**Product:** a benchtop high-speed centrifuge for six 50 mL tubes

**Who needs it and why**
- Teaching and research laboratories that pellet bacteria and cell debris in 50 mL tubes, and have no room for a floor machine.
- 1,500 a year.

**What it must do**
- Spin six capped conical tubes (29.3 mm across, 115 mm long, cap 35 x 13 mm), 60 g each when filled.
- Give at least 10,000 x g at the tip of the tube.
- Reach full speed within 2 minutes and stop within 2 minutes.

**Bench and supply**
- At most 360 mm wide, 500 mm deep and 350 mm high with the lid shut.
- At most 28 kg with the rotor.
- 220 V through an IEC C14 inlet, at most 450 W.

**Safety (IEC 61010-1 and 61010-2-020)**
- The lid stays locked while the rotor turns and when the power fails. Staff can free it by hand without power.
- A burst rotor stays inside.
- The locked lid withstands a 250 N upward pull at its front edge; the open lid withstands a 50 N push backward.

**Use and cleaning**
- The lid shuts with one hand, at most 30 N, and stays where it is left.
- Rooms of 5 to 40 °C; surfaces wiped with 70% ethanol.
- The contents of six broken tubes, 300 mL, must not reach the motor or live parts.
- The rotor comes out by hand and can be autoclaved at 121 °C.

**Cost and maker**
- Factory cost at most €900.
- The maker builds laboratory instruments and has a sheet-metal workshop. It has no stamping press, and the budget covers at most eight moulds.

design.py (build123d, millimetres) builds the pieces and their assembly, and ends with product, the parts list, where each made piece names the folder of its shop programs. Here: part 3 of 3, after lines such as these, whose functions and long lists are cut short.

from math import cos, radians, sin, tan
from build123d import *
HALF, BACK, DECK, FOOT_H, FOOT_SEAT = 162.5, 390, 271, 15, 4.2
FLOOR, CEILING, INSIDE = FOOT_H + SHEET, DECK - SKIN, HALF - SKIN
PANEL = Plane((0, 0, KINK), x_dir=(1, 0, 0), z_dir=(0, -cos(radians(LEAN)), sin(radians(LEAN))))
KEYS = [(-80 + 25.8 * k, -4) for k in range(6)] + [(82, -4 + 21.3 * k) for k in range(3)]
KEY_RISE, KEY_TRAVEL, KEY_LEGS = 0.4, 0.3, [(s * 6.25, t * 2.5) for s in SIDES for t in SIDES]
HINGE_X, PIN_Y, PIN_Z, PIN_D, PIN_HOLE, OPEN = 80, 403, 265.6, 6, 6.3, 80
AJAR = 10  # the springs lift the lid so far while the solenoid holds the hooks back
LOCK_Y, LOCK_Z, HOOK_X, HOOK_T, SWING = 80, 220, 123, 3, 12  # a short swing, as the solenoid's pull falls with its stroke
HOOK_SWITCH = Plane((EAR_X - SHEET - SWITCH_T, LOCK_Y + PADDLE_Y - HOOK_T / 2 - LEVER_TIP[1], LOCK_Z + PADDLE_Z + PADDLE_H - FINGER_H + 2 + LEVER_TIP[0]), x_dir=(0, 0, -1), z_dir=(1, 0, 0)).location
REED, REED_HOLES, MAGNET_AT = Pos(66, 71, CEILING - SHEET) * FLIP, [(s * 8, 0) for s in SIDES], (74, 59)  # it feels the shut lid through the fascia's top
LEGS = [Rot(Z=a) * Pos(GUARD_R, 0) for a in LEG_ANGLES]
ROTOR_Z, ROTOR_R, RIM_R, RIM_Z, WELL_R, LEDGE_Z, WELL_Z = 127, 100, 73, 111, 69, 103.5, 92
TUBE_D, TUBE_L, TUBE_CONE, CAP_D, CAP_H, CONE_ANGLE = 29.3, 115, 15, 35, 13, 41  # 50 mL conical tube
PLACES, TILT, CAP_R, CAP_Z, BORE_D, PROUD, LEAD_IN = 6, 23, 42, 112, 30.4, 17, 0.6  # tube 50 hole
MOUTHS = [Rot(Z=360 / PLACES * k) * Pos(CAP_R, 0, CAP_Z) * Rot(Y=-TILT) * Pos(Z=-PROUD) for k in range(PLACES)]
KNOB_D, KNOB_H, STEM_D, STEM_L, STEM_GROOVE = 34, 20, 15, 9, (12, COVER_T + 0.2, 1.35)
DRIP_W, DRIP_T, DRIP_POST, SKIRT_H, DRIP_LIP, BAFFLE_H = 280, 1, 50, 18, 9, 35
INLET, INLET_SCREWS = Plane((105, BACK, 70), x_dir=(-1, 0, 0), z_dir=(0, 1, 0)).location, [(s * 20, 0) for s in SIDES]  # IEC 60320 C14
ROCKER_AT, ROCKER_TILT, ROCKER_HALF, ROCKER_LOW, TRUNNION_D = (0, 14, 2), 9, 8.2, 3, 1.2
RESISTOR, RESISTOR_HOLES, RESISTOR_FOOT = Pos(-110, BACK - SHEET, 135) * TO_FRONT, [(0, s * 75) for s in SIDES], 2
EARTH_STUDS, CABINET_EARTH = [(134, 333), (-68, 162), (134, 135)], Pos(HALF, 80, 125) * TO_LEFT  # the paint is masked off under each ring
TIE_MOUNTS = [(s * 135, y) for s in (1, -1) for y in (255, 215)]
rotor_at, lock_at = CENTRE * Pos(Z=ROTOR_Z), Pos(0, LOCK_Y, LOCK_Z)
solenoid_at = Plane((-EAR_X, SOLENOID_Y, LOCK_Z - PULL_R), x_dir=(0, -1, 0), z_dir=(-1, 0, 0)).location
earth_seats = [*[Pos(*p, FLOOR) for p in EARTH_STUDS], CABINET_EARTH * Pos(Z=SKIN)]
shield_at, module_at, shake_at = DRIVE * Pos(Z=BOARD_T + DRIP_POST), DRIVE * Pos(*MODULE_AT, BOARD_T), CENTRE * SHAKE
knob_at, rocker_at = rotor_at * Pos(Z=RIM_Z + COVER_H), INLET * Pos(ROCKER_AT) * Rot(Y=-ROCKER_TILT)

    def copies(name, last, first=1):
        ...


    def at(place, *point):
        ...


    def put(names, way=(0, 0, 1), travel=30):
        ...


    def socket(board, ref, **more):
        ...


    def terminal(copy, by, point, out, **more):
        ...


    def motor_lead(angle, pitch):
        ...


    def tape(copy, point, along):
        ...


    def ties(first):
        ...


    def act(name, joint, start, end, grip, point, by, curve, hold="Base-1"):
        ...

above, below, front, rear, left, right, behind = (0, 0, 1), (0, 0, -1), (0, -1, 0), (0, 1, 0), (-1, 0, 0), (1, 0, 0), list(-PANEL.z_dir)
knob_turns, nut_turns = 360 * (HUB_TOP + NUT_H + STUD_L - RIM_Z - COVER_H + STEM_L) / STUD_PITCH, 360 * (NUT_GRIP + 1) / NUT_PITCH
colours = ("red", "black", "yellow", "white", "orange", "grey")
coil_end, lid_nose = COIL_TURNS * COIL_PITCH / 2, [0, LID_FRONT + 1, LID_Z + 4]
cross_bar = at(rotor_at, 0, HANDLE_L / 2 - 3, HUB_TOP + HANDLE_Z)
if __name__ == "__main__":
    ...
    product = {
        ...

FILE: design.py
        "harnesses": [
            {"name": "Mains", "after": "@power stage",
             "ends": {"inlet": terminal("Mains inlet-1", "spade 4.8", at(INLET, 0, 14, -26), front, row=left, pitch=10), "board": socket("Drive", "J1", keyed="red housing")},
             "holds": ties(1), "runs": [["inlet", 135, [132, 310, 70], "tie 1", 42, "tie 2", 125, [134, 165, 55], "board"]],
             "wires": [["L", "inlet.1", "board.1", "0.75 mm2 brown", 3.3], ["N", "inlet.2", "board.2", "0.75 mm2 blue", 3.3]]},
            {"name": "Earth", "after": "@power stage",
             "ends": {"inlet": terminal("Mains inlet-1", "spade 4.8", at(INLET, 0, -11.5, -26), front), "stud": terminal("Earth stud-1", "ring M4", [*EARTH_STUDS[0], FLOOR], left)},
             "runs": [["inlet", 95, [90, 325, 40], "stud"]], "wires": [["PE", "inlet.1", "stud.1", "0.75 mm2 green-yellow"]]},
            {"name": "Motor earth", "after": "@power stage", "ends": {"motor": motor_lead(205, 2.5), "stud": terminal("Earth stud-2", "ring M4", [*EARTH_STUDS[1], FLOOR], (-0.6, 0.8, 0))},
             "runs": [["motor", 90, "stud"]], "wires": [["PE", "motor.1", "stud.1", "0.75 mm2 green-yellow"]]},
            {"name": "Cabinet earth", "after": "@power stage",  # the bowl is bonded by its six studs; the lid lies behind the earthed deck
             "ends": {"base": terminal("Earth stud-3", "ring M4", at(earth_seats[2]), front), "cabinet": terminal("Cabinet earth stud-1", "ring M4", at(earth_seats[3]), below, after="@cabinet")},
             "runs": [["base", 130, [151, 95, 45], "cabinet"]], "wires": [["PE", "base.1", "cabinet.1", "0.75 mm2 green-yellow"]]},
            {"name": "Motor", "after": "@power stage", "ends": {"motor": motor_lead(235, 2.5), "board": socket("Drive", "J3")}, "runs": [["motor", 85, "board"]],
             "wires": [[net, f"motor.{k + 1}", f"board.{2 * k + 1}", f"0.5 mm2 {colour} 600 V", 1.8] for k, (net, colour) in enumerate(zip("WVU", colours))]},
            {"name": "Hall sensors", "after": "@power stage", "ends": {"motor": motor_lead(260, 1.6), "board": socket("Drive", "J4")},
             "runs": [{"via": ["motor", 135, [-12, 120, 66], "board"], "cover": "sleeve"}],
             "wires": [[net, f"motor.{k}", f"board.{k}", f"AWG26 {colour} PTFE", 0.05] for k, (net, colour) in enumerate(zip(("+5V", "GND", "HALL_A", "HALL_B", "HALL_C", "HOT"), colours), 1)]},
            {"name": "Brake", "after": "@power stage",
             "ends": {"resistor": terminal("Brake resistor-1", "lead", at(RESISTOR, -15, -65, 20), below, row=right, pitch=6), "board": socket("Drive", "J5", keyed="white housing")},
             "holds": ties(3), "runs": [["resistor", 135, [-134, 315, 40], "tie 1", 42, "tie 2", 120, [-134, 165, 50], "board"]],
             "wires": [[net, f"resistor.{k}", f"board.{k}", "0.5 mm2 white silicone", 0.6] for k, net in enumerate(("VBUS", "DUMP"), 1)]},
            # The leads to the control board are long enough to plug in with the fascia lying in front of the machine.
            {"name": "Imbalance", "after": "Drip shield-1",
             "ends": {"sensor": terminal("Accelerometer-1", "lead", at(shake_at, 0, 0, 10), above, row=list(shake_at.y_axis.direction), pitch=1.6), "board": socket("Control", "J5")},
             "holds": {"tape": tape("Drip shield-1", at(shield_at, 60, 15, DRIP_T + 2), front)}, "runs": [["sensor", 140, [60, 150, 98], "tape", 240, [30, 40, 110], "board"]],
             "wires": [[net, f"sensor.{k}", f"board.{k}", f"AWG26 {colour}", 0.01] for k, (net, colour) in enumerate(zip(("+5V", "SHAKE", "0V"), ("red", "yellow", "black")), 1)]},
            {"name": "Link", "after": "@power stage", "ends": {"drive": socket("Drive", "J6"), "control": socket("Control", "J2")},
             "runs": [{"via": ["drive", 300, [55, 36, 57], [20, 15, 85], [-70, 15, 120], "control"], "cover": "sleeve"}],
             "wires": [[net, f"drive.{k}", f"control.{k}", f"AWG22 {colour}", 0.2] for k, (net, colour) in enumerate(zip(("+12V", "0V", "TX", "RX", "ENABLE", "STILL"), colours), 1)]},
            {"name": "Solenoid", "after": "@cabinet",
             "ends": {"coil": terminal("Solenoid coil-1", "lead", at(solenoid_at, 20.5, 38, 29), above, row=front, pitch=2), "board": socket("Control", "J3")},
             "holds": {"tape": tape("Cabinet-1", [1.5 - INSIDE, 110, 175], below)}, "runs": [["coil", 85, "tape", 260, [-125, 60, 105], "board"]],
             "wires": [["FUSED", "coil.1", "board.1", "AWG24 red", 0.2], ["COIL", "coil.2", "board.2", "AWG24 black", 0.2]]},
            {"name": "Interlock", "after": "Reed sensor-1",  # two switches in series: the lid is down, and the hooks are home
             "ends": {"lid": terminal("Reed sensor-1", "lead", at(REED, -14.25, 11, 3.5), left, row=front, pitch=2), "board": socket("Control", "J4"),
                      "common": terminal("Microswitch-1", "flag 4.8", at(HOOK_SWITCH, -9, -10, 5.15), front, exit=left), "hook": terminal("Microswitch-1", "spade 4.8", at(HOOK_SWITCH, 16, -1.5, 5.15), below)},
             "holds": {"upper": {"at": [45, 50, 200], "along": below}, "lower": {"at": [65, 50, 135], "along": below}},
             "runs": [["lid", 75, "upper"], ["common", 60, "upper"], ["upper", 75, "lower"], ["hook", 55, "lower"], ["lower", 170, [75, 25, 105], "board"]],
             "wires": [["+5V", "lid.1", "board.1", "AWG24 red", 0.01], ["DOWN", "lid.2", "common.1", "AWG24 white", 0.01], ["ENABLE", "hook.1", "board.3", "AWG24 yellow", 0.01]]},
        ],
        "order": [
            {"group": "guard", "steps": [{"put": ["Guard ring-1"]}, put(copies("Guard lug", len(LEGS)), below)]},
            {"group": "power stage", "steps": [{"put": ["Heat sink-1"]}, put("Power module-1", below), put(copies("Module screw", 2), below), put("Drive board-1", below, 60)]},
            *[{"group": f"isolator {k}", "steps": [{"put": [f"Isolator rubber-{k}", *copies("Isolator plate", 2 * k, 2 * k - 1)]}]} for k in (1, 2, 3)],
            {"group": "drive", "steps": [
                {"put": ["Motor plate-1"]}, put(["Motor-1", "Motor shaft-1"]), put(copies("Motor washer", 4), below), put(copies("Motor screw", 4), below), *[put(f"@isolator {k}", below) for k in (1, 2, 3)],
                put(copies("Isolator washer", 6, 4)), put(copies("Upper isolator screw", 3)), put("Accelerometer-1"), put(copies("Sensor screw", 2)), put(copies("Sensor nut", 2), below)]},
            *[{"group": f"hook {k}", "steps": [{"put": [f"Counterweight-{k}"]}, *[put(f"{name}-{k}", way) for name in ("Hook", "Weight washer", "Weight screw")]]} for k, way in ((1, left), (2, right))],
            {"group": "solenoid", "steps": [{"put": ["Solenoid plunger-1"]}, put("Return spring-1", rear, 80), put(["Solenoid-1", "Solenoid coil-1"], rear, 70), put("@hook 1", front, 40), put("Plunger pin-1", left)]},
            {"group": "lock", "steps": [
                {"put": ["Lock bracket-1"]}, put("Guide tube-1", right), put(copies("Sensor stud", 2)), put("Stop stud-1", right), put("Stop nut-1", left),
                put(["Microswitch-1", "Microswitch lever-1"], left), put(copies("Setting washer", 2), right), put(copies("Switch screw", 2), right), put(copies("Switch nut", 2), left),
                put("Reed sensor-1", below), put(copies("Sensor nut", 4, 3), below),
                put("Lock shaft-1", right, 240), put(copies("Shaft clip", 2), front), put("@solenoid", left), put(copies("Toothed washer", 4, 3), right), put(copies("Solenoid screw", 2), right), put("@hook 2", right, 40),
                *[put(f"{name}-{k}", way) for k, way in ((1, left), (2, right)) for name in ("Hook washer", "Toothed washer", "Hook screw")]]},
            {"group": "cabinet", "steps": [
                {"put": ["Cabinet-1"]}, put(copies("Cabinet clinch nut", 6) + copies("Deck stud", 10)), put("Cabinet earth stud-1", right), put(copies("Deck grommet", 2)), put("Bowl-1", below, 260), put(copies("Bowl nut", 6), below),
                {"put": ["@lock"], "path": [[0, 0, -40], [0, -190, 0]]}, put(copies("Bracket nut", 4), below)]},
            {"group": "control", "steps": [
                {"put": ["Control board-1"]}, *[put([f"Key switch-{k}", f"Key button-{k}"], PANEL.z_dir) for k in range(1, len(KEYS) + 1)], put(["Display-1", "Stop LED-1", "Run LED-1"], PANEL.z_dir)]},
            {"group": "fascia", "steps": [
                {"put": ["Fascia-1"]}, put(copies("Clip nut", 4), rear), put(["Display pane-1", *copies("Lamp pane", 2)], PANEL.z_dir), put("Keypad film-1", PANEL.z_dir), put("@control", behind, 90), put(copies("Control board screw", 7), behind)]},
            {"group": "lid", "steps": [
                {"put": ["Lid plate-1"]}, put(copies("Striker", 2), above, 40), put("Sight port-1"), put("Lid shell-1", above, 40), put(copies("Lid screw", 8), below), put("Lid magnet-1", below)]},
            {"group": "rotor", "steps": [{"put": ["Rotor-1"]}, put("Rotor nut-1", above, 40), put("Rotor circlip-1", above, 45), put("Cross bar-1", rear, 35)]},
            *[{"group": f"spring {k}", "steps": [{"put": [f"Lid spring-{k}"]}, put(f"Hinge sleeve-{k}", right, 50)]} for k in (1, 2)],
            {"put": ["Base-1"]},
            put(copies("Clinch nut M5", 6)), put(copies("Clinch nut M5", 10, 7) + copies("Clinch nut M3", 2), front), put(copies("Resistor stud", 2), rear),
            put(copies("Clinch nut M6", 6) + copies("Base clinch nut", 2) + copies("Earth stud", 3) + copies("Board standoff", 8), below),
            put(copies("Foot arm", 2), below), put(copies("Arm screw", 4), below), put(copies("Foot", 2) + copies("Rear foot", 2), below), put(copies("Foot screw", 4), below), put(["Mains inlet-1", "Mains rocker-1", *[c for name in ("Rocker plunger", "Rocker spring", "Contact blade") for c in copies(name, 2)]], rear, 40), put(copies("Inlet screw", 2), rear),
            put(copies("Tie mount", len(TIE_MOUNTS)) + ["Baffle-1"], above, 40),
            put("@drive", above, 260), put(copies("Isolator washer", 3), below), put(copies("Lower isolator screw", 3), below),
            {"put": ["@guard"], "path": [[0, 0, 160], [0, -15, 0], [0, 0, 100]]}, put(copies("Guard screw", len(LEGS))),
            {"put": ["Brake resistor-1"], "path": [[0, -10, 0], [-90, 0, 0]]}, put(copies("Resistor washer", 2), front), put(copies("Resistor nut", 2), front),
            # Board and shield go in and out at the front: for service only the fascia comes off.
            {"put": ["@power stage"], "path": [[0, 0, 26], [0, -130, 0]]}, put(copies("Drive board screw", 4) + copies("Shield post", 4)), put(copies("Earth washer", 3)), put(copies("Earth nut", 3)),
            {"put": ["Drip shield-1"], "path": [[0, 0, 3], [0, -130, 0]]}, put(copies("Shield washer", 4)), put(copies("Shield screw", 4)),
            put("@cabinet", above, 260), put(copies("Cabinet screw", 6), below), put(copies("Deck screw", 2)), put("Earth washer-4", left), put("Earth nut-4", left),
            put("Motor boot-1", above, 170), put("Motor hood-1", above, 170), put("Rim gasket-1"), put(copies("Lid bumper", 2)),
            put("@fascia", front, 70), put(copies("Side screw", 2), left), put(copies("Side screw", 4, 3), right),
            put("@rotor", above, 160),
            *[put(f"Tube-{k}", p.z_axis.direction, 160) for k, p in enumerate(MOUTHS, 1)],
            {"group": "cover", "steps": [{"put": ["Rotor lid-1"]}, put("Rotor seal-1", below), put("Knob seal-1"), put("Knob-1"), {"put": ["Knob clip-1"], "path": [[0, -25, 0], [0, 0, -25]]}]}, put("@cover", above, 40),
            put(copies("Hinge yoke", 2), rear), put(copies("Hinge screw", 4), rear), put("@spring 1", rear, 40), put("@spring 2", rear, 40),
            {"put": ["@lid"], "path": [[0, 6.5, 0], [0, 0, 40]]}, put(copies("Hinge washer", 4), rear), put("Hinge pin-1", left, 90), put("Hinge pin-2", right, 90),
            *[put([f"{name}-{k}", f"{name}-{k + 2}"], way, 20) for k, way in ((1, left), (2, right)) for name in ("Pin washer", "Disc spring", "Hinge nut")],
        ],
        "show": [{"light": True, "seconds": 0.4}, {"move": {"key 7": KEY_TRAVEL, "lock": SWING}, "seconds": 0.4}, {"move": {"key 7": 0, "lid": OPEN}, "seconds": 1.4},
                 {"move": {"lock": 0}, "seconds": 0.3}, {"move": {"spin": 360}, "seconds": 1.8}, {"move": {"lid": 0}, "seconds": 1.2}, {"move": {"spin": 2520}, "seconds": 0.8, "steady": True}],
        "spec": {
            "size": [2 * HALF, None, None], "grams": 25000, "volts": 220, "watts": 400, "rpm": 11000, "rcf": 12840,  # with this rotor
            "mates": [["Rotor-1", "tube 50 hole"]], "wetted": copies("Tube", PLACES), "meets": ["water", "ethanol"], "range_c": [5, 40],
            "loads": [{"on": "Lid shell-1", "newtons": 250, "way": above, "at": lid_nose}],
            "acts": [
                act("mains switch", "mains switch", 0, 2 * ROCKER_TILT, "Mains rocker-1", at(INLET, 7, 14, 6), [*copies("Rocker spring", 2), *[[f"Rocker plunger-{k}", f"Contact blade-{k}"] for k in (1, 2)]],
                    [[0, 3.3], [7.5, 2.9], [ROCKER_TILT, 1], [10.5, -0.8], [2 * ROCKER_TILT, -1.3]]),
                act("key press", "key 7", 0, KEY_TRAVEL, "Key button-7", at(PANEL.location, KEYS[6]), ["the switch's own snap dome", "the film over the key"], [[0, 0.7], [0.2, 4.9], [0.25, 4.6], [KEY_TRAVEL, 5.5]]),
                act("raise the lid", "lid", AJAR, OPEN, "Lid shell-1", lid_nose, [*copies("Lid spring", 2), ["Hinge washer-1", "Lid plate-1"]], [[AJAR, 0], [40, 1.9], [OPEN, 0.4]]) | {"after": {"lock": SWING}},
                act("rotor lid", "rotor lid", 0, knob_turns, "Knob-1", at(knob_at, KNOB_D / 2, 0, KNOB_H / 2), [["Knob-1", "Rotor lid-1"], ["Knob-1", "Rotor nut-1"], ["Rotor seal-1", "Rotor-1"]],
                    [[0, 900], [100, 300], [800, 300], [1200, 20], [knob_turns, 20]], "Rotor-1"),
                act("tube from hole", "tube 1", 0, TUBE_L - PROUD, "Tube-1", at(rotor_at * MOUTHS[0], 0, 0, PROUD - 5), [["Tube-1", "Rotor-1"]], [[0, 0.7], [TUBE_L - PROUD, 0.6]], "Rotor-1"),
                act("lid latch", "lid", OPEN, 0, "Lid shell-1", lid_nose, [*copies("Lid spring", 2), ["Lid plate-1", "Rim gasket-1"], ["Striker-1", "Hook-1"], ["Striker-2", "Hook-2"], "Return spring-1"],
                    [[OPEN, 2.4], [40, 0.9], [AJAR, 3], [2.7, 4.1], [2.6, 5.4], [1.4, 6.7], [1.2, 4.7], [0.6, 4.6], [0.25, 9], [0, 22]]),
                act("rotor fix", "rotor nut", nut_turns, 0, "Cross bar-1", cross_bar, [["Rotor nut-1", "Rotor-1"]], [[nut_turns, 100], [1440, 100], [1400, 20], [15, 40], [0, 2500]], "Rotor-1"),
                act("lift", "rotor lift", 0, 150, "Rotor-1", at(rotor_at, RIM_R, 0, RIM_Z - 8), [["Rotor-1", "Motor shaft-1"]], [[0, 39], [150, 39]]),
            ],
        },
    }
